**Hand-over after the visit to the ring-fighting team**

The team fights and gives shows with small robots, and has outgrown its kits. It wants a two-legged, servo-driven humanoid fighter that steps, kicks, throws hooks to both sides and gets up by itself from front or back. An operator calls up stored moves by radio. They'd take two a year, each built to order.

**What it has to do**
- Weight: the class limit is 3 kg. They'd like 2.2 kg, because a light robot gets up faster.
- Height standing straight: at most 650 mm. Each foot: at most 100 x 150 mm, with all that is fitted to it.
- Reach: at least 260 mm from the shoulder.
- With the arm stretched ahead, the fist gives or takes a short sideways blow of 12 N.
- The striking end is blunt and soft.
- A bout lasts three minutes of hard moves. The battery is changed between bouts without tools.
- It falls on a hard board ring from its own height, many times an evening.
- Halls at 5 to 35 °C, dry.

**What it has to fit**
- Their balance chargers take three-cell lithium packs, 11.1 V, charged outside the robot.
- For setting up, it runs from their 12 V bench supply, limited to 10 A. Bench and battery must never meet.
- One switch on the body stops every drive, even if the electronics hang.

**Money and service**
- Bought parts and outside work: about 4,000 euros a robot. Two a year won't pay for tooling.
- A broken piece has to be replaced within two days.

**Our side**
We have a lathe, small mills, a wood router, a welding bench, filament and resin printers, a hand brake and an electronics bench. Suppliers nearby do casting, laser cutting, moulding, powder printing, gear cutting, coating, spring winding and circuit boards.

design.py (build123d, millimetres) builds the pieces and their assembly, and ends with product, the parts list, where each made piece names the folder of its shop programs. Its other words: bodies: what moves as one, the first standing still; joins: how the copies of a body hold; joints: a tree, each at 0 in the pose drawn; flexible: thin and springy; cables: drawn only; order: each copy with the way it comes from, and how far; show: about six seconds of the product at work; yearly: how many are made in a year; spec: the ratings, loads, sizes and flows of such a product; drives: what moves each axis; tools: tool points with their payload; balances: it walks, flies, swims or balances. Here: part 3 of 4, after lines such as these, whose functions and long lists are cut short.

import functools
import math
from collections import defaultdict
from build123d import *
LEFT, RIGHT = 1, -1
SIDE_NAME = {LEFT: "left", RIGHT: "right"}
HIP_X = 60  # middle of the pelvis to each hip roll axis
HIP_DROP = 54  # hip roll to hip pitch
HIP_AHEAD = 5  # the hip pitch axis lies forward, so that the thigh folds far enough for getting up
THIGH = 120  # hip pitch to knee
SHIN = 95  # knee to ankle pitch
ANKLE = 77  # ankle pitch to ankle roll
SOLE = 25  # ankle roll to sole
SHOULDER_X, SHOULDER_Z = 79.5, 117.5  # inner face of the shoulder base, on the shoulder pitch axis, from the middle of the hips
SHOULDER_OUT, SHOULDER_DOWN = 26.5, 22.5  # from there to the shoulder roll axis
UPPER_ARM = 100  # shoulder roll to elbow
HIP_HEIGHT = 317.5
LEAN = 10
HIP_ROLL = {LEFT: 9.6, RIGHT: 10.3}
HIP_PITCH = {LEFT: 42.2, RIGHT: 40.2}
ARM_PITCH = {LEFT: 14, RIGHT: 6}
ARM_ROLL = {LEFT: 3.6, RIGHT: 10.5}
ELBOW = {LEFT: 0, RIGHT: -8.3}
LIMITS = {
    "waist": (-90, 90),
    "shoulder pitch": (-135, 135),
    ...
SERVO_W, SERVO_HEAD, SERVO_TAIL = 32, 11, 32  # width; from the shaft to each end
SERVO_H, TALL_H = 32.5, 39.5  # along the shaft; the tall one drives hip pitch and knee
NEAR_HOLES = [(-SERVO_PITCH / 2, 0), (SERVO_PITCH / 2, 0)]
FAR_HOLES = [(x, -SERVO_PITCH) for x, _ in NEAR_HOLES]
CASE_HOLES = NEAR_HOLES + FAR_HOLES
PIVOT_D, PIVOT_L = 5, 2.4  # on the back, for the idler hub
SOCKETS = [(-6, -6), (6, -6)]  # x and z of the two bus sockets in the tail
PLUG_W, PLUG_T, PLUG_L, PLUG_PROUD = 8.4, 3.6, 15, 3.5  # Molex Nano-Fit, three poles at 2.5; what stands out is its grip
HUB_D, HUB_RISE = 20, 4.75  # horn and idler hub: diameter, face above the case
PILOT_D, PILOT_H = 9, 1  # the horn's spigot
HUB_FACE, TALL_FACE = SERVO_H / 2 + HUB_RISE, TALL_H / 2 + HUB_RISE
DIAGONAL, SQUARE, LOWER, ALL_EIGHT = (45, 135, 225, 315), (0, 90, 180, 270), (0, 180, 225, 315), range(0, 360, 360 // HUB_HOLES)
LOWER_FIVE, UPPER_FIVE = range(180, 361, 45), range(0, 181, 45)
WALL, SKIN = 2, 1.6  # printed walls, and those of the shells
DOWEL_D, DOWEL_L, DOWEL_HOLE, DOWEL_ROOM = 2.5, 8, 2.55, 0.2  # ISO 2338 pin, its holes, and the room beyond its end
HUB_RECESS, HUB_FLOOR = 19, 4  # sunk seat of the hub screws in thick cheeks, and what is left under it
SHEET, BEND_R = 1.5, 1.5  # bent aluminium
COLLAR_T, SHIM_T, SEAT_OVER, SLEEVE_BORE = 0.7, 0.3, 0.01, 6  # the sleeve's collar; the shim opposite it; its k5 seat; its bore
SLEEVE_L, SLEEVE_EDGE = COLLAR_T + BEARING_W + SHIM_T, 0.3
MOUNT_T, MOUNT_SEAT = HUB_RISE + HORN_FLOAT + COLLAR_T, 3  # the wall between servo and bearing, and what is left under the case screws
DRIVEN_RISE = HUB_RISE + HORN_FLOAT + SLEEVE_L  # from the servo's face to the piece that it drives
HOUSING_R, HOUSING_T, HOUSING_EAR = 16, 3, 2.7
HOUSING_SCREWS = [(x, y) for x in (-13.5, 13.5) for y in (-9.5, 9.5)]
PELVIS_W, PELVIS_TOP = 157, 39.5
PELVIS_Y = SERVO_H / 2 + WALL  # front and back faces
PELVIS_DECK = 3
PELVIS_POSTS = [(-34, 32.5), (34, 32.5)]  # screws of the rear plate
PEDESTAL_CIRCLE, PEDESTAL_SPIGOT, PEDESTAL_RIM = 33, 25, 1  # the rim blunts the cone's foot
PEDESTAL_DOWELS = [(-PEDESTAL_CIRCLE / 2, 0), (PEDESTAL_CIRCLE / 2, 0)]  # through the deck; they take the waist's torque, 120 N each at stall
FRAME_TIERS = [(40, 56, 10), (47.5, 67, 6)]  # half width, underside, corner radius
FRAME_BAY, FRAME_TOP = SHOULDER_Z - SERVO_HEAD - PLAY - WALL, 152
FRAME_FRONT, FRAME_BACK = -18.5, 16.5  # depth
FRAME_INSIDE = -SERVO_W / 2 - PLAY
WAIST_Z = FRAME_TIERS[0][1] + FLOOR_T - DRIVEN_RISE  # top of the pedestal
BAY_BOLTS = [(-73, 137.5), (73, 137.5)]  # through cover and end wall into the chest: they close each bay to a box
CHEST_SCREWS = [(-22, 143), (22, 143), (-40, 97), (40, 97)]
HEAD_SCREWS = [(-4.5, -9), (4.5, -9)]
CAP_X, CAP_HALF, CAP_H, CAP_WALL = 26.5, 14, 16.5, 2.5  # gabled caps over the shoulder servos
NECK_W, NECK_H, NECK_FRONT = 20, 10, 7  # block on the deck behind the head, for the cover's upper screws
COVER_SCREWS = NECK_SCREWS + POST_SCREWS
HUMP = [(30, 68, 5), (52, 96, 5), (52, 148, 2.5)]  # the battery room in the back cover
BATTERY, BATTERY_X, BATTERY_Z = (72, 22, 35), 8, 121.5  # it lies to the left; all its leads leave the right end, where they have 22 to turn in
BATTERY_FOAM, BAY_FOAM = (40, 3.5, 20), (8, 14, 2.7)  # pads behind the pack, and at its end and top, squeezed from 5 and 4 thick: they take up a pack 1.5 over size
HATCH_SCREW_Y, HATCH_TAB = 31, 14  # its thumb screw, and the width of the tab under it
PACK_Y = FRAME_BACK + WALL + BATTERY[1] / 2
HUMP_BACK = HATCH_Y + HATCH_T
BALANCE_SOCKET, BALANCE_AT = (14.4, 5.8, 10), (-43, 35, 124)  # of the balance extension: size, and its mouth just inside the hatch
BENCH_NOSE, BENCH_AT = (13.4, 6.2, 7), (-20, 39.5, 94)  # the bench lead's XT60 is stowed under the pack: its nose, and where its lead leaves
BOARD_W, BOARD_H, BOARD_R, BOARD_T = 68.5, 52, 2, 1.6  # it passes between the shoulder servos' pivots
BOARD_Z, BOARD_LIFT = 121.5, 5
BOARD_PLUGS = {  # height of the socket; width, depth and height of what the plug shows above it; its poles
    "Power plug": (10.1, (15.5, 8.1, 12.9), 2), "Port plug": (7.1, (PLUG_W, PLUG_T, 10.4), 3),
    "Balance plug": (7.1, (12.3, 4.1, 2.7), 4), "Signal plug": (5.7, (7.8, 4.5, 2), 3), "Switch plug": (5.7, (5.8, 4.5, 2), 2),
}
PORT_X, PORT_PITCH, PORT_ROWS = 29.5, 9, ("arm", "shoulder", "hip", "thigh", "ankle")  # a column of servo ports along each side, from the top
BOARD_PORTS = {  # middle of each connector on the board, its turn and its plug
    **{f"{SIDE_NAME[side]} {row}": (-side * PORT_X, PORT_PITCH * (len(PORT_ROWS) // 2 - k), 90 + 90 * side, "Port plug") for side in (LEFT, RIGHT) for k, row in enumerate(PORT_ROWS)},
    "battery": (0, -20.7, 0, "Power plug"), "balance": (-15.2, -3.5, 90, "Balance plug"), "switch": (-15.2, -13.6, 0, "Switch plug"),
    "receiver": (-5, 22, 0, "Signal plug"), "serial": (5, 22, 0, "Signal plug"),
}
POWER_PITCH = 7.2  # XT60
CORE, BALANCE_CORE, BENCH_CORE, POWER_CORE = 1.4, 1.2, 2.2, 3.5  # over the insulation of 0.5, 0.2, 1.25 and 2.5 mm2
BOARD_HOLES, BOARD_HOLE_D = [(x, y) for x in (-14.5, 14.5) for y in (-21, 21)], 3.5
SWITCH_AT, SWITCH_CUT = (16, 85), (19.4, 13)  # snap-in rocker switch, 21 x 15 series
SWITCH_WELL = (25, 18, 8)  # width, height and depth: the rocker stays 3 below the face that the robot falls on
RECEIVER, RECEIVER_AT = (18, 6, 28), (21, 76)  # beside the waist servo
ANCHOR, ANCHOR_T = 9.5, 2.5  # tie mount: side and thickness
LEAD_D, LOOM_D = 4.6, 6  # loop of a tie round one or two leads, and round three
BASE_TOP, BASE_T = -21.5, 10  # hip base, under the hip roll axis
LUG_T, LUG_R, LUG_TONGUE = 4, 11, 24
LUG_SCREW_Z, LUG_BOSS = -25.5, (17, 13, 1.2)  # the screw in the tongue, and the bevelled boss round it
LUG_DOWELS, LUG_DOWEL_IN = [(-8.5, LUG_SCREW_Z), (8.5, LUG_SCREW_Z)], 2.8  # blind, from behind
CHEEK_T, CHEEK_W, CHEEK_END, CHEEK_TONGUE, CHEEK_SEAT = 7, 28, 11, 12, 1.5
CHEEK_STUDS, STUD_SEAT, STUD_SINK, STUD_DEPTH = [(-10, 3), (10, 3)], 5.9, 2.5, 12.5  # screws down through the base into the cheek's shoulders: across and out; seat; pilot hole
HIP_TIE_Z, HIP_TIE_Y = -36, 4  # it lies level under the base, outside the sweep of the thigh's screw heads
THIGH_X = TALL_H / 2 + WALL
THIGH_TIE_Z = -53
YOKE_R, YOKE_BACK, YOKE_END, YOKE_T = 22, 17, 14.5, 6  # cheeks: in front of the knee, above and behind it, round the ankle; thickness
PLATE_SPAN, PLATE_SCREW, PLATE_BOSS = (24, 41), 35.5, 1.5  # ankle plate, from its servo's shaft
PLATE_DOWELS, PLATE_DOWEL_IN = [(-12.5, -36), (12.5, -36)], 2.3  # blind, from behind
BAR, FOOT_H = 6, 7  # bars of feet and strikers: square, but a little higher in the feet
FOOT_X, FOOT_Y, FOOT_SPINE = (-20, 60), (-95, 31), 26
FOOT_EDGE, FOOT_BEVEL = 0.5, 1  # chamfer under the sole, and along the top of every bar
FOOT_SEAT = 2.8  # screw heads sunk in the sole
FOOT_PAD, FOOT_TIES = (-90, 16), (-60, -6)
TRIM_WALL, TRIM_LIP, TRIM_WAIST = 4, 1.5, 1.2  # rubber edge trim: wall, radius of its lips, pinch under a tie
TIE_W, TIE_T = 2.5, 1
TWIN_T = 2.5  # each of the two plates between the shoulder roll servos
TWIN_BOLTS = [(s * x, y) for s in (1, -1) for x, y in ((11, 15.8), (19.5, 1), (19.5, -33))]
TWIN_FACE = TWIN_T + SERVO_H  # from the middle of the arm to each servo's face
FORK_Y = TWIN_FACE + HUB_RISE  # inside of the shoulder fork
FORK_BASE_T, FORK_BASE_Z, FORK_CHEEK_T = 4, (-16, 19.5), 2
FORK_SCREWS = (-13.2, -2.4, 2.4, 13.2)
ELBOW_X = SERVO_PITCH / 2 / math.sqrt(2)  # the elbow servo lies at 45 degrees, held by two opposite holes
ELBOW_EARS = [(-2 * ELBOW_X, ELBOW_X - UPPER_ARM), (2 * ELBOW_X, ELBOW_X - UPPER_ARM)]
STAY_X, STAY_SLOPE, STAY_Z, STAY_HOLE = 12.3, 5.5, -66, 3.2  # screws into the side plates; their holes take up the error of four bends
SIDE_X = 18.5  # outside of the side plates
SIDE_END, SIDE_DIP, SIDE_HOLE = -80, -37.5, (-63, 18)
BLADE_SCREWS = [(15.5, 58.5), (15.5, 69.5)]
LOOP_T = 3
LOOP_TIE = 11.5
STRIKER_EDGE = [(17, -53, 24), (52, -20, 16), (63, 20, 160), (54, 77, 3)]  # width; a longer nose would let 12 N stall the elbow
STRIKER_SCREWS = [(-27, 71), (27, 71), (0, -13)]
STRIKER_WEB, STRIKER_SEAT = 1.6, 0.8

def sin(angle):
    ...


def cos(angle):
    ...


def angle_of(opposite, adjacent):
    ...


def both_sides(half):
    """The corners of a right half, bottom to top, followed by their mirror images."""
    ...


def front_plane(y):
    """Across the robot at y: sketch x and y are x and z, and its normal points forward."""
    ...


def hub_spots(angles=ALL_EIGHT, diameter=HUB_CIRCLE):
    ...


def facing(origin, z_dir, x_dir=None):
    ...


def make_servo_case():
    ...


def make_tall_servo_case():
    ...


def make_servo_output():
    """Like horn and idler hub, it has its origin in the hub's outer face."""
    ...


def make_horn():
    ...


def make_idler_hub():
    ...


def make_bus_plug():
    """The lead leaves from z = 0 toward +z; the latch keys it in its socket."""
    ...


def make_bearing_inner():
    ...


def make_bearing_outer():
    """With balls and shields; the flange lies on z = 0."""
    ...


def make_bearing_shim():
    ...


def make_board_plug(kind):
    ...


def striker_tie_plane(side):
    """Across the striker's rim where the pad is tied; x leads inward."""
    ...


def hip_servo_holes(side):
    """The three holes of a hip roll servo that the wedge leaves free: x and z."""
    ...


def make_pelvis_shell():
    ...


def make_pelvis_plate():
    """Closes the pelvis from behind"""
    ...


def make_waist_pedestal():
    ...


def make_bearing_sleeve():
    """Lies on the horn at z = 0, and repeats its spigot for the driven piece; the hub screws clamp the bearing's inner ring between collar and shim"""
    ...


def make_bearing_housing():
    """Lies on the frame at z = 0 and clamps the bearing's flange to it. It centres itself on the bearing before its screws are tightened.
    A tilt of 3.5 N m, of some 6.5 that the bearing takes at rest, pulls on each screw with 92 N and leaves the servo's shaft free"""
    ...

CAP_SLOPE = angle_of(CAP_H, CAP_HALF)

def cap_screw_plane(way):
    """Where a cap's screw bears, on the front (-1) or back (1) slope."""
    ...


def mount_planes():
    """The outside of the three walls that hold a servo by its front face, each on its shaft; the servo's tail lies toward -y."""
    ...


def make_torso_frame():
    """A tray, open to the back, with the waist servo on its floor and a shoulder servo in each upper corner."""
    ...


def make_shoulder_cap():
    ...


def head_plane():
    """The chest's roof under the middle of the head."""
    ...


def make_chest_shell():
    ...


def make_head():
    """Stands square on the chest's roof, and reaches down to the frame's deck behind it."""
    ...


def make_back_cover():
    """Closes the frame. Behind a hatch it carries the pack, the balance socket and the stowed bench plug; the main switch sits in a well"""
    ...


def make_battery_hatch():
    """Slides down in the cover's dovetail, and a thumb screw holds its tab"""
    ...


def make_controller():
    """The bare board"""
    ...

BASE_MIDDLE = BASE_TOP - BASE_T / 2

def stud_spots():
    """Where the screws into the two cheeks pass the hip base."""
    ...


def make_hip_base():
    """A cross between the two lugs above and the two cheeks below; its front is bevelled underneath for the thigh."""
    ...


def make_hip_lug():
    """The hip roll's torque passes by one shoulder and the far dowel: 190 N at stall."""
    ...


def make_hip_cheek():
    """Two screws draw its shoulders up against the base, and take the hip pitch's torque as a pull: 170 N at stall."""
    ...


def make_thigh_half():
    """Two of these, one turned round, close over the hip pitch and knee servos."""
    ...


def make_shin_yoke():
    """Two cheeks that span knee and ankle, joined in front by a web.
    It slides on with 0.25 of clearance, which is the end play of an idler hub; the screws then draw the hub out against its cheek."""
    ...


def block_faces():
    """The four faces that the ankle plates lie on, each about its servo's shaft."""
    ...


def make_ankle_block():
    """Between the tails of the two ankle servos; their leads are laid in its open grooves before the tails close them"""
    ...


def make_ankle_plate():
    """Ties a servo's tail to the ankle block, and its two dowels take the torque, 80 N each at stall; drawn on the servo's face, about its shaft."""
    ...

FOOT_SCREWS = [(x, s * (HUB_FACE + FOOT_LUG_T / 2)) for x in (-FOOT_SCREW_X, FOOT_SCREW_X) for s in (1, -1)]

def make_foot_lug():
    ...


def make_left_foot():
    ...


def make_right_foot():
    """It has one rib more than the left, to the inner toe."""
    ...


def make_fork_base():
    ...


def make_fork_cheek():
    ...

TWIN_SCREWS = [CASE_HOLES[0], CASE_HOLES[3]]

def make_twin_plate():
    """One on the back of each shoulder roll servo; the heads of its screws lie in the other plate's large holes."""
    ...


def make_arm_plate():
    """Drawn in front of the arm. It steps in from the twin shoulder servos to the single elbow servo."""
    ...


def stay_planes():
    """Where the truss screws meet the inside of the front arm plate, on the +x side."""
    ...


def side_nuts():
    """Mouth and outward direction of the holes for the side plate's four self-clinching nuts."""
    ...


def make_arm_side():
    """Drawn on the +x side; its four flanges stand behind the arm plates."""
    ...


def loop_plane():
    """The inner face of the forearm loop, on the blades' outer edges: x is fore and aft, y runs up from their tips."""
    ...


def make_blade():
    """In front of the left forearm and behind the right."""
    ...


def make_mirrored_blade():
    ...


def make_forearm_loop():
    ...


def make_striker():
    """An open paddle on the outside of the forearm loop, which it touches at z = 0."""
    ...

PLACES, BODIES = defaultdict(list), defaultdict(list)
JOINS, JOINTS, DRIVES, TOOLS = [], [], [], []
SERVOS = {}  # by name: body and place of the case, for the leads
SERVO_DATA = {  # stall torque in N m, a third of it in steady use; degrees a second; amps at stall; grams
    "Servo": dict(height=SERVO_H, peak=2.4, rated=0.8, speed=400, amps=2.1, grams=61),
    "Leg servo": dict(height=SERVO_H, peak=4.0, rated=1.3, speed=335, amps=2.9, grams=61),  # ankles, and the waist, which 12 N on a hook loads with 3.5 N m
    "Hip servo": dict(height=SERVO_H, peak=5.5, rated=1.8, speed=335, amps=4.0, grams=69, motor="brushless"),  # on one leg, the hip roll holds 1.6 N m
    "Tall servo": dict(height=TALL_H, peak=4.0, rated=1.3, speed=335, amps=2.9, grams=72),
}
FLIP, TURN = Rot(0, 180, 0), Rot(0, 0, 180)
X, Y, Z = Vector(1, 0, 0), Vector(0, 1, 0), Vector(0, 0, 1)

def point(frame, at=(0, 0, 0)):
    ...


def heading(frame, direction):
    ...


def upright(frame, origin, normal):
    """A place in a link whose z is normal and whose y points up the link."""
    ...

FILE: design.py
def put(piece, body, at):
    PLACES[piece].append(at)
    BODIES[body].append(f"{piece}-{len(PLACES[piece])}")
    return BODIES[body][-1]


def fit(piece, body, at, direction=Z, travel=60):
    """A step: one copy comes to its place from a direction of its own."""
    return {"put": [put(piece, body, at)], "from": heading(at, direction), "travel": travel}


def screws(piece, body, face, spots=((0, 0),), travel=40):
    return {"put": [put(piece, body, face * Pos(*spot)) for spot in spots], "from": heading(face, Z), "travel": travel}


def copy_in(body, piece, k=0):
    return [copy for copy in BODIES[body] if copy.rsplit("-", 1)[0] == piece][k]


def inserts(host, face, spots, size="M3"):
    step = screws(f"Insert {size}", "torso", face, spots)
    JOINS.extend([insert, host, "press"] for insert in step["put"])
    return step


def dowels(host, body, face, spots, proud):
    """A step: pins are glued into a print, which a press fit would crack, and stand out of its face."""
    step = screws("Dowel", body, face * Pos(0, 0, proud - DOWEL_L), spots, 15)
    JOINS.extend([dowel, host, "glue"] for dowel in step["put"])
    return step


def wrap(piece, body, at, around, how="tied", join="tie"):
    """A step: a tie or tape goes round pieces that are there."""
    copy = put(piece, body, at)
    JOINS.extend([copy, other, join] for other in around)
    return {"put": [copy], "in_place": how}


def group(name, steps, frame, *moves):
    """Steps: pieces are put together aside, and come in as one by straight moves, given from their place outward."""
    way = {"path": [heading(frame, move) for move in moves]} if moves else {}
    return [{"group": name, "steps": steps}, {"put": [f"@{name}"], **way}]


def servo(name, kind, fixed, moving, at, horn, sockets=SOCKETS):
    """Steps: a servo and the plugs of its leads. Its shaft is clocked like its horn."""
    case = put(f"{kind} case", fixed, at)
    unit = [case, put(f"{kind} output", moving, horn)]
    plugs = [put("Bus plug", fixed, at * Location(facing((x, -SERVO_TAIL - PLUG_PROUD, z), -Y, X))) for x, z in sockets]
    JOINS.extend([plug, case, "press"] for plug in plugs)  # held by their contacts and their latch
    SERVOS[name] = dict(body=fixed, at=at, unit=unit, kind=kind)
    return [{"put": unit}, {"put": plugs, "from": heading(at, -Y), "travel": 15}]


def servo_faces(name):
    """The front and back face of a servo, each looking out."""
    at, height = SERVOS[name]["at"], SERVO_DATA[SERVOS[name]["kind"]]["height"]
    return at * Pos(0, 0, height / 2), at * FLIP * Pos(0, 0, height / 2)


def horn_screw(body, horn):
    return screws("Centre screw", body, horn * Pos(0, 0, PILOT_H))


def horn_on(body, horn):
    return [fit("Horn", body, horn, travel=30), horn_screw(body, horn)]


def idler_on(fixed, moving, idler, screw="Centre screw"):
    return [fit("Idler hub", moving, idler, travel=30), screws(screw, fixed, idler * Pos(0, 0, PIVOT_L - HUB_RISE))]


def hub_screws(piece, body, hub, thickness, angles=DIAGONAL):
    return screws(piece, body, hub * Pos(0, 0, thickness), hub_spots(angles))


def limb(side, **angles):
    """Joint values of one side, in degrees from the stance; hip_pitch stands for that side's 'hip pitch'."""
    return {f"{SIDE_NAME[side]} {name.replace('_', ' ')}": angle for name, angle in angles.items()}


def axis(kind, side, on, moves, frame, direction, posed, **words):
    """A driven joint; its range is measured from the stance. The arms hang close beside the knees,
    so some joints have their whole range only after an arm is lifted."""
    name = f"{SIDE_NAME[side]} {kind}" if side else kind
    drive = SERVOS[name]
    JOINTS.append({"name": name, "type": "hinge", "on": on, "moves": moves, "at": point(frame), "axis": heading(frame, direction), "range": [round(end - posed, 1) for end in LIMITS[kind]], **words})
    count = 2 if f"{name} twin" in SERVOS else 1  # the shoulder roll has two servos back to back; "by" names the front one
    data = SERVO_DATA[drive["kind"]]
    DRIVES.append({"joint": name, "by": drive["unit"], "rated": count * data["rated"], "peak": count * data["peak"], "speed": data["speed"], "brake": False})


TRUNK = Pos(0, 0, HIP_HEIGHT) * Rot(LEAN, 0, 0)  # pelvis and torso: the waist stands at zero


def leg_stance(side):
    """Knee, ankle pitch and ankle roll that set the foot on the floor, on its outer edge and its rubber pad."""
    span = FOOT_X[1] - FOOT_EDGE - (FOOT_X[0] + BAR - TRIM_LIP)
    tilt = angle_of(TRIM_WALL, span)
    up = Vector(cos(LEAN) * sin(HIP_ROLL[side]), sin(LEAN), cos(LEAN) * cos(HIP_ROLL[side]))  # seen from the hip block
    plumb, lean = math.hypot(up.Y, up.Z), angle_of(up.Y, up.Z)
    ankle_height = SOLE * cos(tilt) + (FOOT_X[1] - FOOT_EDGE) * sin(tilt)
    shin_drop = (HIP_HEIGHT - ankle_height - HIP_DROP * up.Z - HIP_AHEAD * up.Y) / plumb - ANKLE - THIGH * cos(HIP_PITCH[side] - lean)
    shin = math.degrees(math.acos(shin_drop / SHIN))
    return shin - lean + HIP_PITCH[side], -shin, angle_of(up.X, plumb) + tilt


def leg_frames(side):
    knee, pitch, roll = leg_stance(side)
    hip = TRUNK * Pos(side * HIP_X, 0, 0) * Rot(0, -side * HIP_ROLL[side], 0)
    thigh = hip * Pos(0, -HIP_AHEAD, -HIP_DROP) * Rot(-HIP_PITCH[side], 0, 0)
    shin = thigh * Pos(0, 0, -THIGH) * Rot(knee, 0, 0)
    ankle = shin * Pos(0, 0, -SHIN) * Rot(pitch, 0, 0)
    return dict(hip=hip, thigh=thigh, shin=shin, ankle=ankle, foot=ankle * Pos(0, 0, -ANKLE) * Rot(0, side * roll, 0))


def arm_frames(side):
    """The right arm is the left one turned round, so that x points outward in both."""
    fork = TRUNK * Pos(side * SHOULDER_X, 0, SHOULDER_Z) * Rot(-ARM_PITCH[side], 0, 0) * Rot(0, 0, 90 - 90 * side)
    upper = fork * Pos(SHOULDER_OUT, 0, -SHOULDER_DOWN) * Rot(0, -ARM_ROLL[side], 0)
    return {"fork": fork, "upper arm": upper, "forearm": upper * Pos(ELBOW_X, 0, -UPPER_ARM) * Rot(0, -ELBOW[side], 0)}


FRAMES = {"pelvis": TRUNK, "torso": TRUNK}
for hand in (LEFT, RIGHT):
    FRAMES.update({f"{SIDE_NAME[hand]} {link}": frame for link, frame in {**leg_frames(hand), **arm_frames(hand)}.items()})
BODIES.update({body: [] for body in FRAMES})


def links(side, *names):
    return [f"{SIDE_NAME[side]} {name}" for name in names]


def hub_pair(frame, origin, normal, half):
    """The places of horn and idler hub on a fork."""
    return [upright(frame, Vector(origin) + normal * (way * half), normal * way) for way in (1, -1)]

def build_ankle(side):
    shin, ankle, foot_body, pitch, roll = links(side, "shin", "ankle", "foot", "ankle pitch", "ankle roll")
    frame, sole = FRAMES[ankle], FRAMES[foot_body]
    horn, idler = hub_pair(FRAMES[shin], (0, 0, -SHIN), X * side, HUB_FACE)
    lugs = hub_pair(sole, (0, 0, 0), Y, HUB_FACE)
    steps = [{"put": [put("Ankle block", ankle, frame)]}]
    steps += [dowels(copy_in(ankle, "Ankle block"), ankle, frame * Location(face), PLATE_DOWELS, PLATE_DOWEL_IN) for face in block_faces()]
    steps += group(pitch, servo(pitch, "Leg servo", ankle, shin, upright(frame, (0, 0, 0), X * side), horn), frame, Z * 30)
    steps += group(roll, servo(roll, "Leg servo", ankle, foot_body, upright(frame, (0, 0, -ANKLE), Y) * TURN, lugs[0], [SOCKETS[side == LEFT]]), frame, Z * -30)
    for face in (*servo_faces(pitch), *servo_faces(roll)):
        steps += [fit("Ankle plate", ankle, face), screws("Black screw M2x6", ankle, face * Pos(0, 0, WALL), FAR_HOLES),
                  screws("Tapping screw 9.5", ankle, face * Pos(0, -PLATE_SCREW, WALL + PLATE_BOSS))]
    steps += [wrap("Ankle tape", ankle, frame, SERVOS[roll]["unit"][:1], "wound", "glue"), fit("Horn", shin, horn, travel=30)]
    steps += idler_on(ankle, shin, idler) + horn_on(foot_body, lugs[0]) + idler_on(ankle, foot_body, lugs[1], "Black centre screw")
    for lug, angles in zip(lugs, (ALL_EIGHT, SQUARE if side == LEFT else DIAGONAL)):
        steps += [fit("Foot lug", foot_body, lug), hub_screws("Screw M2x8", foot_body, lug, LUG_T, angles)]
    steps += [fit(f"{SIDE_NAME[side].capitalize()} foot", foot_body, sole, -Z),
              screws("Tapping screw 9.5", foot_body, sole * Pos(0, 0, FOOT_SEAT - SOLE) * FLIP, FOOT_SCREWS)]
    bar = copy_in(foot_body, f"{SIDE_NAME[side].capitalize()} foot")
    trim = sole * Location(facing((side * FOOT_X[0], sum(FOOT_PAD) / 2, FOOT_H / 2 - SOLE), Y, X * side))
    steps.append(fit("Foot pad", foot_body, trim, -X))
    pad = BODIES[foot_body][-1]
    JOINS.append([pad, bar, "glue"])
    return steps + [wrap("Foot tie", foot_body, trim * Pos(0, 0, y - sum(FOOT_PAD) / 2), [pad]) for y in FOOT_TIES]


def build_leg(side):
    hip, thigh, shin, ankle = links(side, "hip", "thigh", "shin", "ankle")
    pitch, knee = links(side, "hip pitch", "knee")
    frame, out = FRAMES[thigh], X * side
    cheeks = hub_pair(FRAMES[hip], (0, -HIP_AHEAD, -HIP_DROP), out, TALL_FACE)
    knee_hubs = hub_pair(FRAMES[shin], (0, 0, 0), out, TALL_FACE)
    ankle_hubs = hub_pair(FRAMES[shin], (0, 0, -SHIN), out, HUB_FACE)
    inner, outer = (frame * Rot(0, 0, 90 + 90 * s) for s in (side, -side))
    steps = [{"put": [put("Thigh half", thigh, inner)]}]
    inner_half = BODIES[thigh][-1]
    steps += group(pitch, servo(pitch, "Tall servo", thigh, hip, upright(frame, (0, 0, 0), out), cheeks[0]), frame, out * 60)
    steps += group(knee, servo(knee, "Tall servo", thigh, shin, upright(frame, (0, 0, -THIGH), out) * TURN, knee_hubs[0], [SOCKETS[side == LEFT]]), frame, out * 60)
    steps.append(fit("Thigh half", thigh, outer, X))
    steps += [screws("Screw M2x6", thigh, face * Pos(0, 0, WALL), CASE_HOLES) for name in (pitch, knee) for face in servo_faces(name)]
    steps.append(wrap("Thigh tie", thigh, inner * Pos(0, 0, THIGH_TIE_Z), [inner_half]))
    steps += horn_on(hip, cheeks[0]) + idler_on(thigh, hip, cheeks[1]) + [fit("Horn", shin, knee_hubs[0], travel=30)] + idler_on(thigh, shin, knee_hubs[1])
    steps.append(fit("Shin yoke", shin, FRAMES[shin], -Z))
    steps += group(ankle, build_ankle(side), FRAMES[shin], Z * -60)
    for hubs, angles in ((knee_hubs, LOWER_FIVE), (ankle_hubs, UPPER_FIVE)):  # clear of the grooves in the cheeks
        steps += [horn_screw(shin, hubs[0]), *[hub_screws("Screw M2x8", shin, hub, HUB_FLOOR, angles) for hub in hubs]]
    steps += [fit("Hip cheek", hip, cheeks[1]), hub_screws("Screw M2x8", hip, cheeks[1], HUB_FLOOR), fit("Hip base", hip, FRAMES[hip]),
              fit("Hip cheek", hip, cheeks[0]), hub_screws("Screw M2x8", hip, cheeks[0], HUB_FLOOR, ALL_EIGHT),
              screws("Tapping screw 19", hip, FRAMES[hip] * Pos(0, 0, BASE_TOP - STUD_SINK), stud_spots()),
              dowels(copy_in(hip, "Hip base"), hip, upright(FRAMES[hip], Y * -HUB_FACE, -Y), LUG_DOWELS, LUG_DOWEL_IN)]
    return steps + [screws("Tapping screw 13", hip, cheek * Pos(0, HIP_DROP + BASE_MIDDLE, CHEEK_T - CHEEK_SEAT)) for cheek in cheeks]


def hang_leg(side):
    hip, thigh, shin, ankle, foot_body = links(side, "hip", "thigh", "shin", "ankle", "foot")
    lugs = hub_pair(FRAMES[hip], (0, 0, 0), -Y, HUB_FACE)
    steps = horn_on(hip, lugs[0]) + idler_on("pelvis", hip, lugs[1]) + group(f"{SIDE_NAME[side]} leg", build_leg(side), FRAMES[hip], Z * -60)
    for lug in lugs:
        steps += [fit("Hip lug", hip, lug, travel=15), hub_screws("Screw M2x8", hip, lug, LUG_T), screws("Tapping screw 13", hip, lug * Pos(0, LUG_SCREW_Z, LUG_T))]
    steps.append(hub_screws("Drive pin", hip, lugs[0], LUG_T - 1, SQUARE))  # sunk in the four holes between the screws
    knee, pitch, roll = leg_stance(side)
    axis("hip roll", side, "pelvis", hip, FRAMES[hip], Y * -side, HIP_ROLL[side], after=limb(side, shoulder_roll=110))
    axis("hip pitch", side, hip, thigh, FRAMES[thigh], -X, HIP_PITCH[side])
    axis("knee", side, thigh, shin, FRAMES[shin], X, knee)
    axis("ankle pitch", side, shin, ankle, FRAMES[ankle], X, pitch)
    axis("ankle roll", side, ankle, foot_body, FRAMES[foot_body], Y * side, roll)
    return steps


def roll_hubs(side):
    """The two horns in the shoulder fork, front one first."""
    return hub_pair(FRAMES[f"{SIDE_NAME[side]} fork"], (SHOULDER_OUT, 0, -SHOULDER_DOWN), Y * -side, FORK_Y)


def build_arm(side):
    fork, upper, fore, roll, elbow = links(side, "fork", "upper arm", "forearm", "shoulder roll", "elbow")
    frame, front = FRAMES[upper], Y * -side
    elbow_hubs = hub_pair(FRAMES[fore], (0, 0, 0), front, HUB_FACE)
    steps = []
    for name, way, horn in zip((roll, f"{roll} twin"), (1, -1), roll_hubs(side)):
        at = upright(frame, front * (way * (TWIN_T + SERVO_H / 2)), front * way)
        plate = at * Pos(0, 0, -SERVO_H / 2 - TWIN_T)
        half = servo(name, "Servo", upper, fork, at, horn) + [fit("Twin plate", upper, plate, -Z)]
        if way > 0:
            half.append(fit("Pivot bush", upper, plate * Pos(0, 0, -TWIN_T), -Z, 15))
            JOINS.append([BODIES[upper][-1], copy_in(upper, "Twin plate"), "press"])
        half.append(screws("Screw M2x8", upper, plate * FLIP, [(-x, y) for x, y in TWIN_SCREWS]))
        steps += group(name, half, frame, *([front * -60] if way < 0 else []))
    for heads, bolts in ((-front, TWIN_BOLTS[::3]), (front * side, [bolt for k, bolt in enumerate(TWIN_BOLTS) if k % 3])):  # the top nuts face forward, and on the right arm all do
        steps += [screws("Screw M2x8", upper, upright(frame, heads * TWIN_T, heads), bolts, 50), screws("Lock nut M2", upper, upright(frame, heads * -TWIN_T, -heads), bolts, 50)]
    down = Vector(cos(45), 0, -sin(45))
    unit = servo(elbow, "Servo", upper, fore, frame * Location(facing((ELBOW_X, 0, -UPPER_ARM), front, down.cross(front))), elbow_hubs[0], [SOCKETS[side == RIGHT]])
    sides = (frame, frame * TURN)
    for at in sides:
        steps += [fit("Arm plate", upper, at, -Y), screws("Screw M2x6", upper, at * Location(front_plane(-TWIN_FACE - SHEET)), NEAR_HOLES)]
        if at is sides[0]:
            steps += group(elbow, unit, frame, Y * 25, Z * -60)
        steps.append(screws("Screw M2x6", upper, at * Location(front_plane(-SERVO_H / 2 - SHEET)), ELBOW_EARS))
    for at, name in zip(sides, links(side, "outer side", "inner side")):
        side_steps = [{"put": [put("Arm side", upper, at)]}]
        plate = BODIES[upper][-1]
        for mouth, outward in side_nuts():
            side_steps.append(fit("Clinch nut", upper, at * Location(facing(mouth - outward * SHEET, -outward)), travel=8))
            JOINS.append([BODIES[upper][-1], plate, "press"])
        if at is sides[side == RIGHT]:  # where the lead from the shoulder comes in
            side_steps.append(fit("Grommet", upper, at * Location(facing((SIDE_X, 0, SIDE_HOLE[0]), X)), travel=20))
            JOINS.append([BODIES[upper][-1], plate, "snap"])
        steps += group(name, side_steps, at, X * 60)
    steps += [screws("Truss screw", upper, at * Location(plane.offset(SHEET)), [(0, 0), (-2 * STAY_X, 0)]) for at in sides for plane in stay_planes()]
    for horn in roll_hubs(side):
        steps += horn_on(fork, horn)
    steps += horn_on(fore, elbow_hubs[0]) + idler_on(upper, fore, elbow_hubs[1])
    steps += [fit("Blade", fore, FRAMES[fore], -Y), fit("Mirrored blade", fore, FRAMES[fore], Y), *[hub_screws("Small head screw 5.5", fore, hub, SHEET, LOWER) for hub in elbow_hubs]]
    loop = FRAMES[fore] * Location(loop_plane())
    striker = loop * Pos(0, 0, LOOP_T)
    steps.append(fit("Forearm loop", fore, loop))
    ribs = BODIES[fore][-1]
    steps.append(screws("Screw M2.5x4", fore, loop * Pos(0, 0, -SHEET) * FLIP, both_sides(BLADE_SCREWS)))
    steps += [wrap("Forearm tie", fore, loop * Location(facing((0, LOOP_TIE, 0), Y * -s, X * s)), [ribs]) for s in (1, -1)]
    steps.append(fit("Striker", fore, striker))
    paddle = BODIES[fore][-1]
    steps += [screws("Screw M2.5x8", fore, striker * Pos(0, 0, BAR - STRIKER_SEAT), STRIKER_SCREWS), fit("Striker pad", fore, striker, -Y, 80)]
    pad = BODIES[fore][-1]
    JOINS.append([pad, paddle, "glue"])
    TOOLS.append({"on": paddle, "at": point(striker, (0, STRIKER_EDGE[0][1], BAR / 2)), "payload_kg": 0})
    return steps + [wrap("Striker tie", fore, striker * Location(striker_tie_plane(s)), [pad]) for s in (1, -1)]


def hang_arm(side):
    fork, upper, fore = links(side, "fork", "upper arm", "forearm")
    frame = FRAMES[fork]
    steps = group(f"{SIDE_NAME[side]} arm", build_arm(side), frame, X * 100)
    for way in (-1, 1):
        cheek = frame * Location(front_plane(way * (FORK_Y + FORK_CHEEK_T / 2) + FORK_CHEEK_T / 2))
        face = upright(frame, Y * (way * (FORK_Y + FORK_CHEEK_T)), Y * way)
        steps += [fit("Fork cheek", fork, cheek, Z * -way), screws("Screw M2x6", fork, face, [(-way * FORK_BASE_T / 2, z) for z in FORK_SCREWS])]
    steps += [hub_screws("Small head screw 6", fork, hub, FORK_CHEEK_T, ALL_EIGHT) for hub in roll_hubs(side)]
    axis("shoulder pitch", side, "torso", fork, frame, X * -side, ARM_PITCH[side])
    axis("shoulder roll", side, fork, upper, FRAMES[upper], -Y, ARM_ROLL[side], after=limb(side, shoulder_pitch=75))
    axis("elbow", side, upper, fore, FRAMES[fore], -Y, ELBOW[side], after=limb(side, shoulder_roll=110))
    return steps


BOARD = upright(TRUNK, (0, FRAME_INSIDE + BOARD_LIFT, BOARD_Z), Y)
SWITCH = TRUNK * Location(facing((SWITCH_AT[0], HUMP_BACK - SWITCH_WELL[2], SWITCH_AT[1]), Y, X))
PACK, BENCH = TRUNK * Pos(BATTERY_X, PACK_Y, BATTERY_Z), TRUNK * Pos(BENCH_AT)
BALANCE = TRUNK * Location(facing(BALANCE_AT, Y, Z))
# These two stand on their own leads, which are tied behind the head, and can be bent aside; they are listed with the torso
CHARGE_SOCKET = TRUNK * Pos(-18, 20, 171) * Rot(-15, -10, 0)
SERIAL_PLUG = TRUNK * Pos(-31, 11, 171) * Rot(0, -70, 0) * Rot(0, 0, 60)


def bearing_on(name, moving, driven, wall):
    """Steps: the horn, then the bearing on its sleeve, and the housing over it."""
    horn = driven * Pos(0, 0, -SLEEVE_L)
    sleeve = put("Bearing sleeve", moving, horn)
    rings = [put("Bearing inner", moving, horn * Pos(0, 0, COLLAR_T)), put("Bearing outer", "torso", wall)]
    JOINS.append([rings[0], sleeve, "press"])
    unit = [{"put": [sleeve]}, {"put": rings, "from": heading(horn, Z), "travel": 20}]
    return [fit("Horn", moving, horn, travel=30), *group(f"{name} bearing", unit, horn, Z * 30), fit("Bearing housing", "torso", wall),
            screws("Small head screw 6", "torso", wall * Pos(0, 0, HOUSING_T), HOUSING_SCREWS), fit("Bearing shim", moving, driven * Pos(0, 0, -SHIM_T))]


def build_torso():
    """Frame, its three servos with their bearings and driven pieces, chest, head, controller and receiver."""
    steps = [{"put": [put("Torso frame", "torso", TRUNK)]}]
    frame = BODIES["torso"][-1]
    walls = [TRUNK * Location(plane) for plane in mount_planes()]
    steps += [inserts(frame, upright(TRUNK, (0, FRAME_BACK, 0), Y), COVER_SCREWS), inserts(frame, BOARD, BOARD_HOLES), *[inserts(frame, wall, HOUSING_SCREWS, "M2") for wall in walls]]
    drives = [("waist", "Leg servo", "pelvis", TRUNK * Pos(0, 0, WAIST_Z) * FLIP, SOCKETS)]
    for side in (LEFT, RIGHT):
        name, fork = links(side, "shoulder pitch", "fork")
        drives.append((name, "Servo", fork, upright(FRAMES[fork], (0, 0, 0), X), SOCKETS[:1]))
    for (name, kind, moving, driven, sockets), wall in zip(drives, walls):
        at = wall * Pos(0, 0, -MOUNT_T - SERVO_H / 2)
        unit, plugs = servo(name, kind, "torso", moving, at, driven * Pos(0, 0, HUB_RISE - DRIVEN_RISE), sockets)
        back_out = Vector(heading(TRUNK.inverse() * at, Z * -4.5))
        if name == "waist":
            steps += group(name, [unit, plugs], TRUNK, back_out, Y * 60)
        else:  # plugged through the deck
            steps += [*group(name, [unit], TRUNK, back_out, Y * 60), plugs]
        steps += [screws("Screw M2x8", "torso", wall * Pos(0, 0, MOUNT_SEAT - MOUNT_T), CASE_HOLES), *bearing_on(name, moving, driven, wall)]
        if name == "waist":
            steps += [fit("Waist pedestal", moving, TRUNK, -Z), hub_screws("Screw M2x12", moving, driven, LUG_T, ALL_EIGHT),
                      dowels(copy_in(moving, "Waist pedestal"), moving, TRUNK * Pos(0, 0, PELVIS_TOP) * FLIP, PEDESTAL_DOWELS, PELVIS_DECK)]
        else:
            steps += [fit("Fork base", moving, driven), hub_screws("Screw M2x12", moving, driven, FORK_BASE_T)]
    roof = TRUNK * Location(head_plane())
    chest = [{"put": [put("Chest shell", "torso", TRUNK)]}, inserts(copy_in("torso", "Chest shell"), upright(TRUNK, (0, FRAME_FRONT, 0), Y), BAY_BOLTS),
             fit("Head", "torso", roof), screws("Tapping screw 9.5", "torso", roof * Pos(0, 0, -SKIN) * FLIP, HEAD_SCREWS, 50)]
    steps += group("chest", chest, TRUNK, Y * -80)
    steps += [screws("Tapping screw 9.5", "torso", upright(TRUNK, (0, FRAME_INSIDE, 0), Y), CHEST_SCREWS, 60),
              fit("Controller", "torso", BOARD), screws("Screw M3x6", "torso", BOARD * Pos(0, 0, BOARD_T), BOARD_HOLES, 60),
              fit("Receiver", "torso", TRUNK * Pos(RECEIVER_AT[0], FRAME_INSIDE + RECEIVER[1] / 2, RECEIVER_AT[1]), Y)]
    JOINS.append([copy_in("torso", "Receiver"), frame, "glue"])  # by double-sided tape
    for at in (TRUNK, TRUNK * TURN):
        steps += [fit("Shoulder cap", "torso", at), *[screws("Tapping screw 9.5", "torso", at * Location(cap_screw_plane(way))) for way in (1, -1)]]
    axis("waist", 0, "pelvis", "torso", TRUNK, Z, 0, after={**limb(LEFT, shoulder_roll=80), **limb(RIGHT, shoulder_roll=80)})
    return steps


def build_pelvis():
    steps = [fit("Pelvis shell", "pelvis", TRUNK, -Z), screws("Tapping screw 9.5", "pelvis", TRUNK * Pos(0, 0, PELVIS_TOP - PELVIS_DECK) * FLIP, hub_spots(DIAGONAL, PEDESTAL_CIRCLE), 70)]
    front, back = (upright(TRUNK, Y * (way * PELVIS_Y), Y * way) for way in (-1, 1))
    for side in (LEFT, RIGHT):
        name, hip = links(side, "hip roll", "hip")
        horn = hub_pair(FRAMES[hip], (0, 0, 0), -Y, HUB_FACE)[0]
        steps += group(name, servo(name, "Hip servo", "pelvis", hip, upright(TRUNK, (side * HIP_X, 0, 0), -Y) * TURN, horn, [SOCKETS[side == LEFT]]), TRUNK, Y * 60)
        holes = hip_servo_holes(side)
        steps += [screws("Screw M2x6", "pelvis", front, holes[:2]), screws("Black screw M2x6", "pelvis", front, holes[2:])]
    return steps + [fit("Pelvis plate", "pelvis", TRUNK, Y), screws("Screw M2x6", "pelvis", back, hip_servo_holes(1) + hip_servo_holes(-1)),
                    screws("Tapping screw 9.5", "pelvis", back, PELVIS_POSTS)]


def plug_in(names, *moves):
    """Steps: plugs come to the controller by straight moves, given from their place outward."""
    return [{"put": [put(BOARD_PORTS[name][3], "torso", port_place(name))], "path": [heading(TRUNK, move) for move in moves]} for name in names]


def close_back():
    """The cover goes on before switch, battery and balance are plugged to the controller. Pack, these plugs and main fuse are reached through the hatch, which needs no tool."""
    top, back = TRUNK * Pos(0, HATCH_SCREW_Y, HUMP[-1][1]), upright(TRUNK, (0, FRAME_BACK + WALL, 0), Y)
    steps = [{"put": [put("Back cover", "torso", TRUNK)]}]
    cover = BODIES["torso"][-1]
    switch = [put("Switch housing", "torso", SWITCH), put("Switch rocker", "rocker", SWITCH)]
    JOINTS.append({"name": "main switch", "type": "hinge", "on": "torso", "moves": "rocker", "at": point(SWITCH, (0, 0, 1)), "axis": heading(SWITCH, Y), "range": [-20, 0], "holds_by": switch})
    steps += [inserts(cover, top, [(0, 0)]), {"put": switch, "from": heading(SWITCH, Z), "travel": 40}, fit("Balance socket", "torso", BALANCE, travel=30)]
    JOINS.extend([[switch[0], cover, "snap"], [BODIES["torso"][-1], cover, "glue"]])
    for pad in (facing((BATTERY[0] / 2, 0, 0), -X, Z), facing((-BATTERY_X, 0, BATTERY[2] / 2), -Z, X)):
        steps.append(fit("Bay foam", "torso", PACK * Location(pad.offset(-BAY_FOAM[2])), travel=10))
        JOINS.append([BODIES["torso"][-1], cover, "glue"])
    steps = group("back", steps, TRUNK, Y * 60) + [screws("Screw M3x6", "torso", back, COVER_SCREWS), screws("Bay bolt", "torso", back, BAY_BOLTS, 60)]
    steps += plug_in(BEHIND_HATCH, Y * 12, Z * 10, Y * 50)
    steps += [{"put": [put("Bench plug", "torso", BENCH)], "path": [heading(TRUNK, Z * 25), heading(TRUNK, Y * 40)]},
              fit("Battery", "torso", PACK, Y), fit("Balance plug", "torso", BALANCE, travel=30)]
    hatch = [{"put": [put("Battery hatch", "torso", TRUNK)]}, fit("Battery foam", "torso", PACK * Pos(0, (BATTERY[1] + BATTERY_FOAM[1]) / 2, 0), -Y)]
    JOINS.append([copy_in("torso", "Battery foam"), copy_in("torso", "Battery hatch"), "glue"])
    return steps + group("hatch", hatch, TRUNK, Z * 55) + [screws("Thumb screw", "torso", top * Pos(0, 0, WALL)),
                                                           fit("Charge socket", "torso", CHARGE_SOCKET), fit("Serial plug", "torso", SERIAL_PLUG)]


ORDER = build_torso() + build_pelvis() + hang_leg(LEFT) + hang_leg(RIGHT) + hang_arm(LEFT) + hang_arm(RIGHT)

# ================================================================ leads
# Rails
#   11.1 V  from the 3S pack (1300 mAh, 58 A), by 2.5 mm2 and the XT60 J1 (60 A peak), through the 40 A blade fuse F1 and the transistors Q1 to Q3.
#           All servos stalled take 51 A, which the fuse bears for the second that they hold it. Two fifths of that, a hard move, empties the pack in 3.8 minutes.
#           The main switch (J9, 1 mA) and the transistor Q4 hold the gates in series. The switch is the stop, and cuts every drive without the microcontroller,
#           as a broken lead does.
#           The pack is a bare contest pack, taken out and charged on a balance charger. In the robot its balance lead (socket at the hatch, then J2) lets U1 watch each cell.
#           At 3.4 V the sounder BZ1 beeps; at 3.2 V the robot sits down and U1 trips the latch Q4, Q6, which cuts off servos, receiver and U1 itself
#           until the main switch has been opened (40 uA remain).
#   12 V    from a bench supply limited to 10 A, for setting up: from the socket behind the head by 1.25 mm2 to an XT60 that goes into J1 in place of the pack's.
#           J1 is the only inlet, so bench and pack never meet, and no diode is needed. While the pack is in, that plug is stowed under it, and its socket is dead.
#   5 V     0.25 A, U2 on the controller: receiver (J7), sounder (through Q5) and the 3.3 V regulator.
#   3.3 V   0.05 A, U3 on the controller: microcontroller U1, the gyro and accelerometer U4, and the programming port J8.
# Each servo holds its own motor driver and potentiometer, and has no brake. It lets go after a second's stall, or at 60 C, which spares the prints.
# Ten feeds of three 0.5 mm2 cores (11.1 V, ground, half-duplex signal), each behind a 7 A fuse of its own (F10 to F19), with 6.5 A plugs throughout:
#   J10, J15  arm: front and rear shoulder roll, elbow (6.3 A stalled)
#   J11       left shoulder: left shoulder pitch (2.1 A)
#   J16       right shoulder: waist, then right shoulder pitch (5 A)
#   J12, J17  hip: hip roll (4 A)
#   J13, J18  thigh: hip pitch, knee (5.8 A)
#   J14, J19  ankle: ankle pitch, ankle roll (5.8 A)
# The leads are crimped beforehand, plugged in when their servo is fitted, and laid in open notches and grooves; the order lists only the plugs and ties
FEEDS = {
    **{f"{name} {row}": [f"{name} {joint}" for joint in joints] for name in SIDE_NAME.values() for row, joints in (
        ("arm", ("shoulder roll", "shoulder roll twin", "elbow")), ("shoulder", ("shoulder pitch",)),
        ("hip", ("hip roll",)), ("thigh", ("hip pitch", "knee")), ("ankle", ("ankle pitch", "ankle roll")))},
    "right shoulder": ["waist", "right shoulder pitch"],
}
BEHIND_HATCH = ("switch", "battery", "balance")
LEG_CORES, ARM_CORES, PAIR = ("black rubber", "red plastic", "white plastic"), ("black rubber",) * 3, ("black rubber", "red plastic")
CABLES = []


def terminal(body, at, straight=0.0):
    """The end of a lead: it leaves the place along its z, runs straight for a way, and its cores lie side by side along its x, with pole 1 (ground) toward -x."""
    return dict(body=body, at=at.position, out=Vector(heading(at, Z)), across=Vector(heading(at, X)), straight=straight)


def socket(name, toward):
    """Of a servo's two sockets, the one that lies toward a direction of its link."""
    case = SERVOS[name]
    ends = [terminal(case["body"], case["at"] * Location(facing((x, -SERVO_TAIL - PLUG_PROUD, z), -Y, X))) for x, z in SOCKETS]
    return max(ends, key=lambda end: end["at"].dot(Vector(heading(FRAMES[case["body"]], toward))))


def port_place(name):
    x, y, turn, plug = BOARD_PORTS[name]
    return BOARD * Pos(x, y, BOARD_T + BOARD_PLUGS[plug][0]) * Rot(0, 0, turn)


def port(name, shift=0.0):
    """A lead starts in its socket on the controller, and runs straight through its plug."""
    return terminal("torso", port_place(name) * Pos(shift, 0, 0), BOARD_PLUGS[BOARD_PORTS[name][3]][1][2])


def via(body, *points, side=1):
    """Stations (body, place, direction) that a lead passes freely; they are given in the link, for the left side."""
    return [(body, Vector(point(FRAMES[body], (side * x, y, z))), None) for x, y, z in points]


def held(body, at):
    """Stations of a lead that a tie holds along the x of a place."""
    return [(body, Vector(point(at, X * x)), Vector(heading(at, X))) for x in (-TIE_W, TIE_W)]


def anchor(body, piece, spot, normal, along, side=1, k=0, loom=False):
    """Sticks a tie mount on a piece, and gives the stations of the lead in it."""
    spot, normal, along = (Vector(side * v.X, v.Y, v.Z) for v in (Vector(spot), normal, along))
    at = FRAMES[body] * Location(facing(spot, normal, along))
    ORDER.append(fit("Loom anchor" if loom else "Lead anchor", body, at, travel=6))
    JOINS.append([BODIES[body][-1], copy_in(body, piece, k), "glue"])
    return held(body, at * Pos(0, 0, ANCHOR_T + (LOOM_D if loom else LEAD_D) / 2))


def hip_tie(side):
    """Ties the leads to the inner hip cheek, and gives their stations."""
    hip = f"{SIDE_NAME[side]} hip"
    at = FRAMES[hip] * Location(facing((-side * TALL_FACE, -HIP_AHEAD, HIP_TIE_Z), Z * -side, X * -side))
    ORDER.append(wrap("Hip tie", hip, at, [copy_in(hip, "Hip cheek")]))
    return held(hip, FRAMES[hip] * Location(facing((-side * (TALL_FACE + CHEEK_T + LEAD_D / 2), HIP_TIE_Y - HIP_AHEAD, HIP_TIE_Z), Y, -Z)))


def course(stations, across):
    """The direction of a lead at each station, and the way that its cores lie side by side if it isn't twisted."""
    chords = [b[1] - a[1] for a, b in zip(stations, stations[1:])]
    pulls = [Vector(), *[chord / chord.length ** 2 for chord in chords], Vector()]
    runs = [run if run is not None else (pulls[k] + pulls[k + 1]).normalized() for k, (_, _, run) in enumerate(stations)]
    across = [across]
    for before, run in zip(runs, runs[1:]):
        across.append((across[-1] - (before + run) * (across[-1].dot(run) / (1 + before.dot(run)))).normalized())
    return runs, across


def stacked(way, layers):
    """The stations of one of the flat leads that lie on each other along a way, which starts downward in the torso; layers holds its place in the stack at each station, counted toward the back."""
    runs, across = course(way, Vector(heading(TRUNK, -X)))
    return [(body, at + run.cross(a) * (layer * CORE), run) for (body, at, _), run, a, layer in zip(way, runs, across, layers)]


def lead(cores, start, way, end, d=CORE, loom=0):
    """A flat lead, core by core and pole to pole. It takes the twist between its two plugs after its first stations, which lie in a loom."""
    first, last = ([(e["body"], e["at"] + e["out"] * k, e["out"] * sign) for k in sorted({0, e["straight"]})] for e, sign in ((start, 1), (end, -1)))
    stations = [*first, *way, *reversed(last)]
    runs, across = course(stations, start["across"])
    twist = angle_of(across[-1].cross(end["across"]).dot(runs[-1]), across[-1].dot(end["across"]))
    turns = [twist * min(max(k + 1 - len(first) - loom, 0) / (len(way) + 1 - loom), 1) for k in range(len(runs))]
    across = [a * cos(turn) + run.cross(a) * sin(turn) for a, run, turn in zip(across, runs, turns)]
    for k, finish in enumerate(cores):
        shift = (k - (len(cores) - 1) / 2) * d
        CABLES.append({"d": d, "finish": finish, "through": [[body, tuple(at + a * shift), tuple(run)] for (body, at, _), a, run in zip(stations, across, runs)]})


def wire_leg(side):
    """Three feeds cross the waist together, and two the hip. Between two ties, each has the slack for the whole range of the joint that it crosses."""
    hip, thigh, shin, ankle = links(side, "hip", "thigh", "shin", "ankle")
    hip_roll, hip_pitch, knee, pitch, roll = links(side, "hip roll", "hip pitch", "knee", "ankle pitch", "ankle roll")
    out, loom_y = X * side, 14
    by, tie = functools.partial(via, side=side), functools.partial(anchor, side=side)
    waist = ([("torso", Vector(point(TRUNK, (side * PORT_X, loom_y, 99.3))), Vector(heading(TRUNK, -Z)))] + by("torso", (39.5, 13, 89.5), (45.5, 11.5, 88), (51.8, 9.8, 83.5))
             + tie("torso", "Torso frame", (FRAME_TIERS[1][0], 9, 74), X, -Z, loom=True) + by("torso", (54, 18, 60), (50, 40, 57))
             + by("pelvis", (33, 54, 50), (17, 45, 41), (23, 28, 35)) + tie("pelvis", "Pelvis plate", (43.5, PELVIS_Y, 33.5), Y, X, loom=True))
    onward = (by("pelvis", (54.5, 29.5, 33.5), (54, 40, 33), (45, 43, 31.5), (39, 34, 29.5), (38, 24.8, 22.5)) + tie("pelvis", "Pelvis plate", (38, PELVIS_Y, 12), Y, -Z)
              + by("pelvis", (34, 28, -2), (22, 42, -8), (9, 36, -17), (8, 18, -21), (16, 4, -24)) + hip_tie(side))
    feeds = {}
    for layer, name, after in ((1, hip, []), (0, thigh, [0.5] * len(onward)), (-1, ankle, [-0.5] * len(onward))):
        drop = BOARD_Z + BOARD_PORTS[name][1] - 7  # where it has turned down from its plug
        bend = [("torso", Vector(point(TRUNK, (side * PORT_X, loom_y + layer * CORE, drop))), Vector(heading(TRUNK, -Z)))] * (layer >= 0)
        feeds[name] = bend + stacked(waist + onward, [layer] * len(waist) + after)
    lead(LEG_CORES, port(hip), feeds[hip] + by("pelvis", (54, 23, 37.5), (57, 19, 46), (55, 10.5, 48), (54, 6.3, 42)), socket(hip_roll, -out), loom=len(feeds[hip]))
    lead(LEG_CORES, port(thigh),
         feeds[thigh] + by(hip, (-37.5, 1, -52), (-39, 6, -68)) + by(thigh, (-31, 12, -24)) + tie(thigh, "Thigh half", (-THIGH_X, 9, -39), -X, -Z)
         + by(thigh, (-26.5, 16, -50), (-18, 27.5, -56), (-8, 22, -56), (-6, 11, -49), (-6, 6.3, -41)), socket(hip_pitch, Y), loom=len(feeds[thigh]))
    lead(LEG_CORES, socket(hip_pitch, -Y),  # spare lead, folded in the window
         by(thigh, (-5, -7, -41), (2, -12, -44), (8.5, -14, -50), (5, -15, -57.5), (-4, -14, -56), (-9, -7, -51), (-4, 1, -50), (6, 1, -55), (7, -5, -64), (1, -13, -66),
            (-5.5, -15, -68), (-8.5, -11.5, -73.5), (-6.3, -6.5, -79)), socket(knee, -Y))
    lead(ARM_CORES, port(ankle),
         feeds[ankle] + by(hip, (-33.8, -3.5, -52), (-40, -9, -58), (-51, -12, -64), (-54, -18, -76)) + by(thigh, (-40, -2, -44), (-28, -1, -59)) + tie(thigh, "Thigh half", (-THIGH_X, 0, -71), -X, -Z)
         + by(thigh, (-31, -2, -90), (-35, -7, -111)) + by(shin, (-35.3, 2, -6)) + tie(shin, "Shin yoke", (-TALL_FACE - YOKE_T, 4, -22), -X, -Z)
         + by(shin, (-34, -2, -52)) + tie(shin, "Shin yoke", (-HUB_FACE - YOKE_T, -10, -82), -X, -Z)
         + by(ankle, (-32, -6, -9), (-30, 6, -19), (-26, 21, -26), (-25, 26, -39), (-27, 17, -45), (-24, 7.5, -44), (-16, 6, -43.2), (-10.7, 6, -43), (-6, 6, -38.3)),
         socket(pitch, Y), loom=len(feeds[ankle]))
    out_of_block = by(ankle, (-6, -6, -38.3), (-10.7, -6, -43), (-16, -6.3, -43.4))
    if side == RIGHT:  # round the front of the ankle
        loop = by(ankle, (-25, -12, -42), (-19, -24, -30), (-6, -27, -20), (5, -29, -26), (6, -23, -33.3), (6, -16, -33.8), (6, -10.7, -34), (6, -6, -38.7))
    else:  # round its back
        loop = by(ankle, (-24.5, -1.5, -47), (-24, 12, -52), (-14, 27, -46), (1, 31, -36), (6, 23, -33.8), (6, 16, -33.8), (6, 7, -34), (6, -1.3, -34), (6, -6, -38.7))
    lead(LEG_CORES, socket(pitch, -Y), out_of_block + loop, socket(roll, out))

def wire_arm(side):
    upper, pitch, roll, twin, elbow = links(side, "upper arm", "shoulder pitch", "shoulder roll", "shoulder roll twin", "elbow")
    arm, shoulder = links(side, "arm", "shoulder")
    rear = side  # the arm's own y that points back
    by = functools.partial(via, "torso", side=side)
    rise = by((27.5, 13.5, 142), (23.5, 13.8, 146.5), (23, 14, 153))
    slope, down = Vector(0, sin(CAP_SLOPE), cos(CAP_SLOPE)), Vector(0, cos(CAP_SLOPE), -sin(CAP_SLOPE))
    on_cap = functools.partial(anchor, "torso", "Shoulder cap", (71.5, CAP_HALF / 2, FRAME_TOP + CAP_H / 2), slope, side=side, k=side == RIGHT)
    on_arm = anchor(upper, "Arm plate", (0, rear * (TWIN_FACE + SHEET), -21), Y * rear, X * side, k=side == LEFT)
    if side == LEFT:  # over the cap and in at its front; through the cap, round the back of the fork and in at the outer side
        lead(ARM_CORES, port(shoulder),
             by((26.5, 14, 132), (21, 14.5, 138.5), (20.5, 10, 146.5), (23, 10, 158), (30, 8, 170), (41, 1, 177), (47.5, -10.5, 173.5), (49.5, -18, 163.5), (54, -11, 155.5),
                (53, -1, 159), (49.5, 3, 158.5)),
             socket(pitch, Y))
        lead(ARM_CORES, port(arm),
             rise + by((28, 19, 160), (42, 26, 160), (55, 22, 157), (57.8, 11, 156), (58, -2, 156), (58.5, -11, 156), (64, -18, 162), (72, -10, 171), (72, 1, 173.5)) + on_cap(down)
             + by((70, 26, 150), (64, 54, 138), (56, 70, 108), (54, 64, 74), (66, 52, 54)) + via(upper, (-20, 45, -26)) + on_arm
             + via(upper, (16, 40, -22), (31, 25, -22), (42, 9, -35), (47, 0, -49), (38, -2, -57), (24, -2, -60.5), (14, -2, -59.5), (7, -9, -49)), socket(roll, X))
    else:  # by way of the waist servo, and in at the back of the cap; down the back and in at the inner side
        lead(ARM_CORES, port(shoulder), by((26, 13.5, 130), (19, 13, 128), (19, 4.5, 118), (22, 1.5, 103.5), (28, -1, 97.5), (40, -4.5, 94.5), (43, -4.5, 88)), socket("waist", -Y))
        lead(ARM_CORES, socket("waist", Y),
             by((42, 5, 85.5), (42, 3, 93), (35.5, 8.5, 103), (34, 12, 120), (34.5, 12.5, 137.5), (29, 8.5, 146), (22.5, 9.5, 150), (25.5, 15, 164.5), (32, 22.5, 163), (47, 21.5, 159),
                (55.5, 12, 154.5), (54, 0.5, 159.5), (50.5, -2.5, 159)), socket(pitch, -Y))
        lead(ARM_CORES, port(arm),
             rise + by((27, 18, 159), (36, 16.5, 160), (48, 13, 163), (60, 11, 163.5)) + on_cap(X)
             + by((82, 18, 162), (80, 40, 152), (72, 66, 128), (82, 76, 94)) + via(upper, (12, -64, -20), (14, -45, -21)) + on_arm
             + via(upper, (-15, -39, -22), (-29, -24, -28), (-34, -7, -42), (-30, 0, -54), (-21, 1, -59), (-13.5, 2.2, -58.2), (-7, 9, -48)), socket(roll, -X))
    lead(ARM_CORES, socket(roll, X * -side), via(upper, (-6 * side, -9 * rear, -43), (0, 0, -48), (6, 9 * rear, -43)), socket(twin, X))
    slack = [(-7, 8, -49), (-11.5, 2, -60), (-19, -3, -63), (-27, -8, -64), (-29, -20, -70), (-30, -22, -84), (-31, -10, -88), (-32, 0, -79), (-29, 3, -68), (-22, 2.5, -64.5), (-15.3, 3, -65.5)]
    lead(ARM_CORES, socket(twin, -X), via(upper, *[(x, y * rear, z) for x, y, z in slack]), socket(elbow, Z))


def wire_torso():
    """The pack's power leads turn down round its end and run back under it; they let it come out through the hatch before they are pulled."""
    by = functools.partial(via, "torso")
    plus, minus, cells = (terminal("torso", PACK * Location(facing((-BATTERY[0] / 2, y, z), -X, -Y))) for y, z in ((-3, -12), (1.5, -12), (0, 11)))
    tabs = [terminal("torso", SWITCH * Pos(x, 0, -20) * FLIP) for x in (0, 7)]
    black, red = PAIR
    lead([red], plus, by((-39, 25.5, 104.5), (-42.5, 23, 94.5), (-35.5, 21, 82), (-18.5, 25, 79), (-10, 28, 85.5), (-5, 25, 95)), port("battery", POWER_PITCH / 2), POWER_CORE)
    lead([black], minus, by((-39, 30.5, 104), (-42, 29.5, 94), (-34, 28, 80.5), (-17.5, 28, 75.5), (-5, 30, 81), (2.5, 26, 94.5)), port("battery", -POWER_PITCH / 2), POWER_CORE)
    taps = [black, "white plastic", "white plastic", red]
    lead(taps, cells, by((-34.5, 29, 134), (-39.5, 33, 137), (-40, 41.5, 136), (-41.5, 43, 126.5)), terminal("torso", BALANCE, BOARD_PLUGS["Balance plug"][1][2]), BALANCE_CORE)
    lead(taps, terminal("torso", BALANCE * Pos(0, 0, -BALANCE_SOCKET[2]) * FLIP * TURN),
         by((-39, 19, 123.5), (-35.5, 17, 124), (-31, 15.5, 124.5), (-15, 15.5, 124), (3, 14.5, 121.5), (12, 9, 119)), port("balance"), BALANCE_CORE)
    for tab, shift in zip(tabs, (CORE / 2, -CORE / 2)):
        x = point(TRUNK.inverse(), tab["at"])[0]
        lead([red], tab, by((x + 1, 9, 83), (x + 3.5, 1.5, 78), (x + 6, -5, 84), (x + 3, 0, 93), (17 - shift, 7, 100), (15.2 - shift, 4, 107)), port("switch", shift))
    lead(LEG_CORES, terminal("torso", TRUNK * Pos(RECEIVER_AT[0], FRAME_INSIDE + RECEIVER[1], RECEIVER_AT[1] + RECEIVER[2] / 2 - 2) * Rot(-90, 0, 0) * TURN),
         by((21.5, -5.5, 91), (21.5, -1, 100), (21.5, 3, 118), (19, 6, 132), (13, 7, 141), (6, 4, 143.3)), port("receiver"))
    neck = anchor("torso", "Torso frame", (-NECK_W / 2, (NECK_FRONT + FRAME_BACK) / 2, FRAME_TOP + NECK_H / 2), -X, Z, loom=True)
    serial, bench = ([(body, at + Vector(heading(TRUNK, Y * y)), run) for body, at, run in neck] for y in (-1.2, 1.1))
    lead(LEG_CORES, port("serial"), by((-7, 4, 143.5), (-13, 8.5, 145.5)) + serial + by((-18, 10, 165), (-24, 10.5, 168.5)), terminal("torso", SERIAL_PLUG * FLIP))
    lead(PAIR, terminal("torso", BENCH), by((-20, 37, 99.5), (-19.5, 30, 102), (-18, 19, 101.5), (-16, 10, 107), (-14, 8, 122), (-15, 12.5, 138)) + bench, terminal("torso", CHARGE_SOCKET * FLIP * TURN), BENCH_CORE)
    ORDER.extend(plug_in([name for name in BOARD_PORTS if name not in BEHIND_HATCH], Y * 60))


wire_torso()
for hand in (LEFT, RIGHT):
    wire_leg(hand)
    wire_arm(hand)
ORDER += close_back()


def copies(piece, shape):
    return [at * shape for at in PLACES[piece]]


if __name__ == "__main__":
    assembly = Compound(children=[
        *copies("Pelvis shell", make_pelvis_shell()),  # Pelvis shell
        *copies("Pelvis plate", make_pelvis_plate()),  # Pelvis plate
        *copies("Waist pedestal", make_waist_pedestal()),  # Waist pedestal
        *copies("Torso frame", make_torso_frame()),  # Torso frame
        *copies("Chest shell", make_chest_shell()),  # Chest shell
        *copies("Head", make_head()),  # Head
        *copies("Shoulder cap", make_shoulder_cap()),  # Shoulder cap
        *copies("Back cover", make_back_cover()),  # Back cover
        *copies("Battery hatch", make_battery_hatch()),  # Battery hatch
        *copies("Bearing sleeve", make_bearing_sleeve()),  # Bearing sleeve
        *copies("Bearing housing", make_bearing_housing()),  # Bearing housing
        *copies("Controller", make_controller()),  # Controller
        *copies("Hip lug", make_hip_lug()),  # Hip lug
        *copies("Hip base", make_hip_base()),  # Hip base
        *copies("Hip cheek", make_hip_cheek()),  # Hip cheek
        *copies("Thigh half", make_thigh_half()),  # Thigh half
        *copies("Shin yoke", make_shin_yoke()),  # Shin yoke
        *copies("Ankle block", make_ankle_block()),  # Ankle block
        *copies("Ankle plate", make_ankle_plate()),  # Ankle plate
        *copies("Foot lug", make_foot_lug()),  # Foot lug
        *copies("Left foot", make_left_foot()),  # Left foot
        *copies("Right foot", make_right_foot()),  # Right foot
        *copies("Fork base", make_fork_base()),  # Fork base
        *copies("Fork cheek", make_fork_cheek()),  # Fork cheek
        *copies("Twin plate", make_twin_plate()),  # Twin plate
        *copies("Arm plate", make_arm_plate()),  # Arm plate
        *copies("Arm side", make_arm_side()),  # Arm side
        *copies("Blade", make_blade()),  # Blade
        *copies("Mirrored blade", make_mirrored_blade()),  # Mirrored blade
        *copies("Forearm loop", make_forearm_loop()),  # Forearm loop
        *copies("Striker", make_striker()),  # Striker
        *copies("Servo case", make_servo_case()),  # Servo case
        *copies("Servo output", make_servo_output()),  # Servo output
        *copies("Leg servo case", make_servo_case()),  # Leg servo case
        *copies("Leg servo output", make_servo_output()),  # Leg servo output
        *copies("Hip servo case", make_servo_case()),  # Hip servo case
        *copies("Hip servo output", make_servo_output()),  # Hip servo output
        *copies("Tall servo case", make_tall_servo_case()),  # Tall servo case
        *copies("Tall servo output", make_servo_output()),  # Tall servo output
        *copies("Horn", make_horn()),  # Horn
        *copies("Idler hub", make_idler_hub()),  # Idler hub
        *copies("Bearing inner", make_bearing_inner()),  # Bearing inner
        *copies("Bearing outer", make_bearing_outer()),  # Bearing outer
        *copies("Bearing shim", make_bearing_shim()),  # Bearing shim
        *copies("Bus plug", make_bus_plug()),  # Bus plug
        *copies("Power plug", make_board_plug("Power plug")),  # Power plug
        *copies("Port plug", make_board_plug("Port plug")),  # Port plug
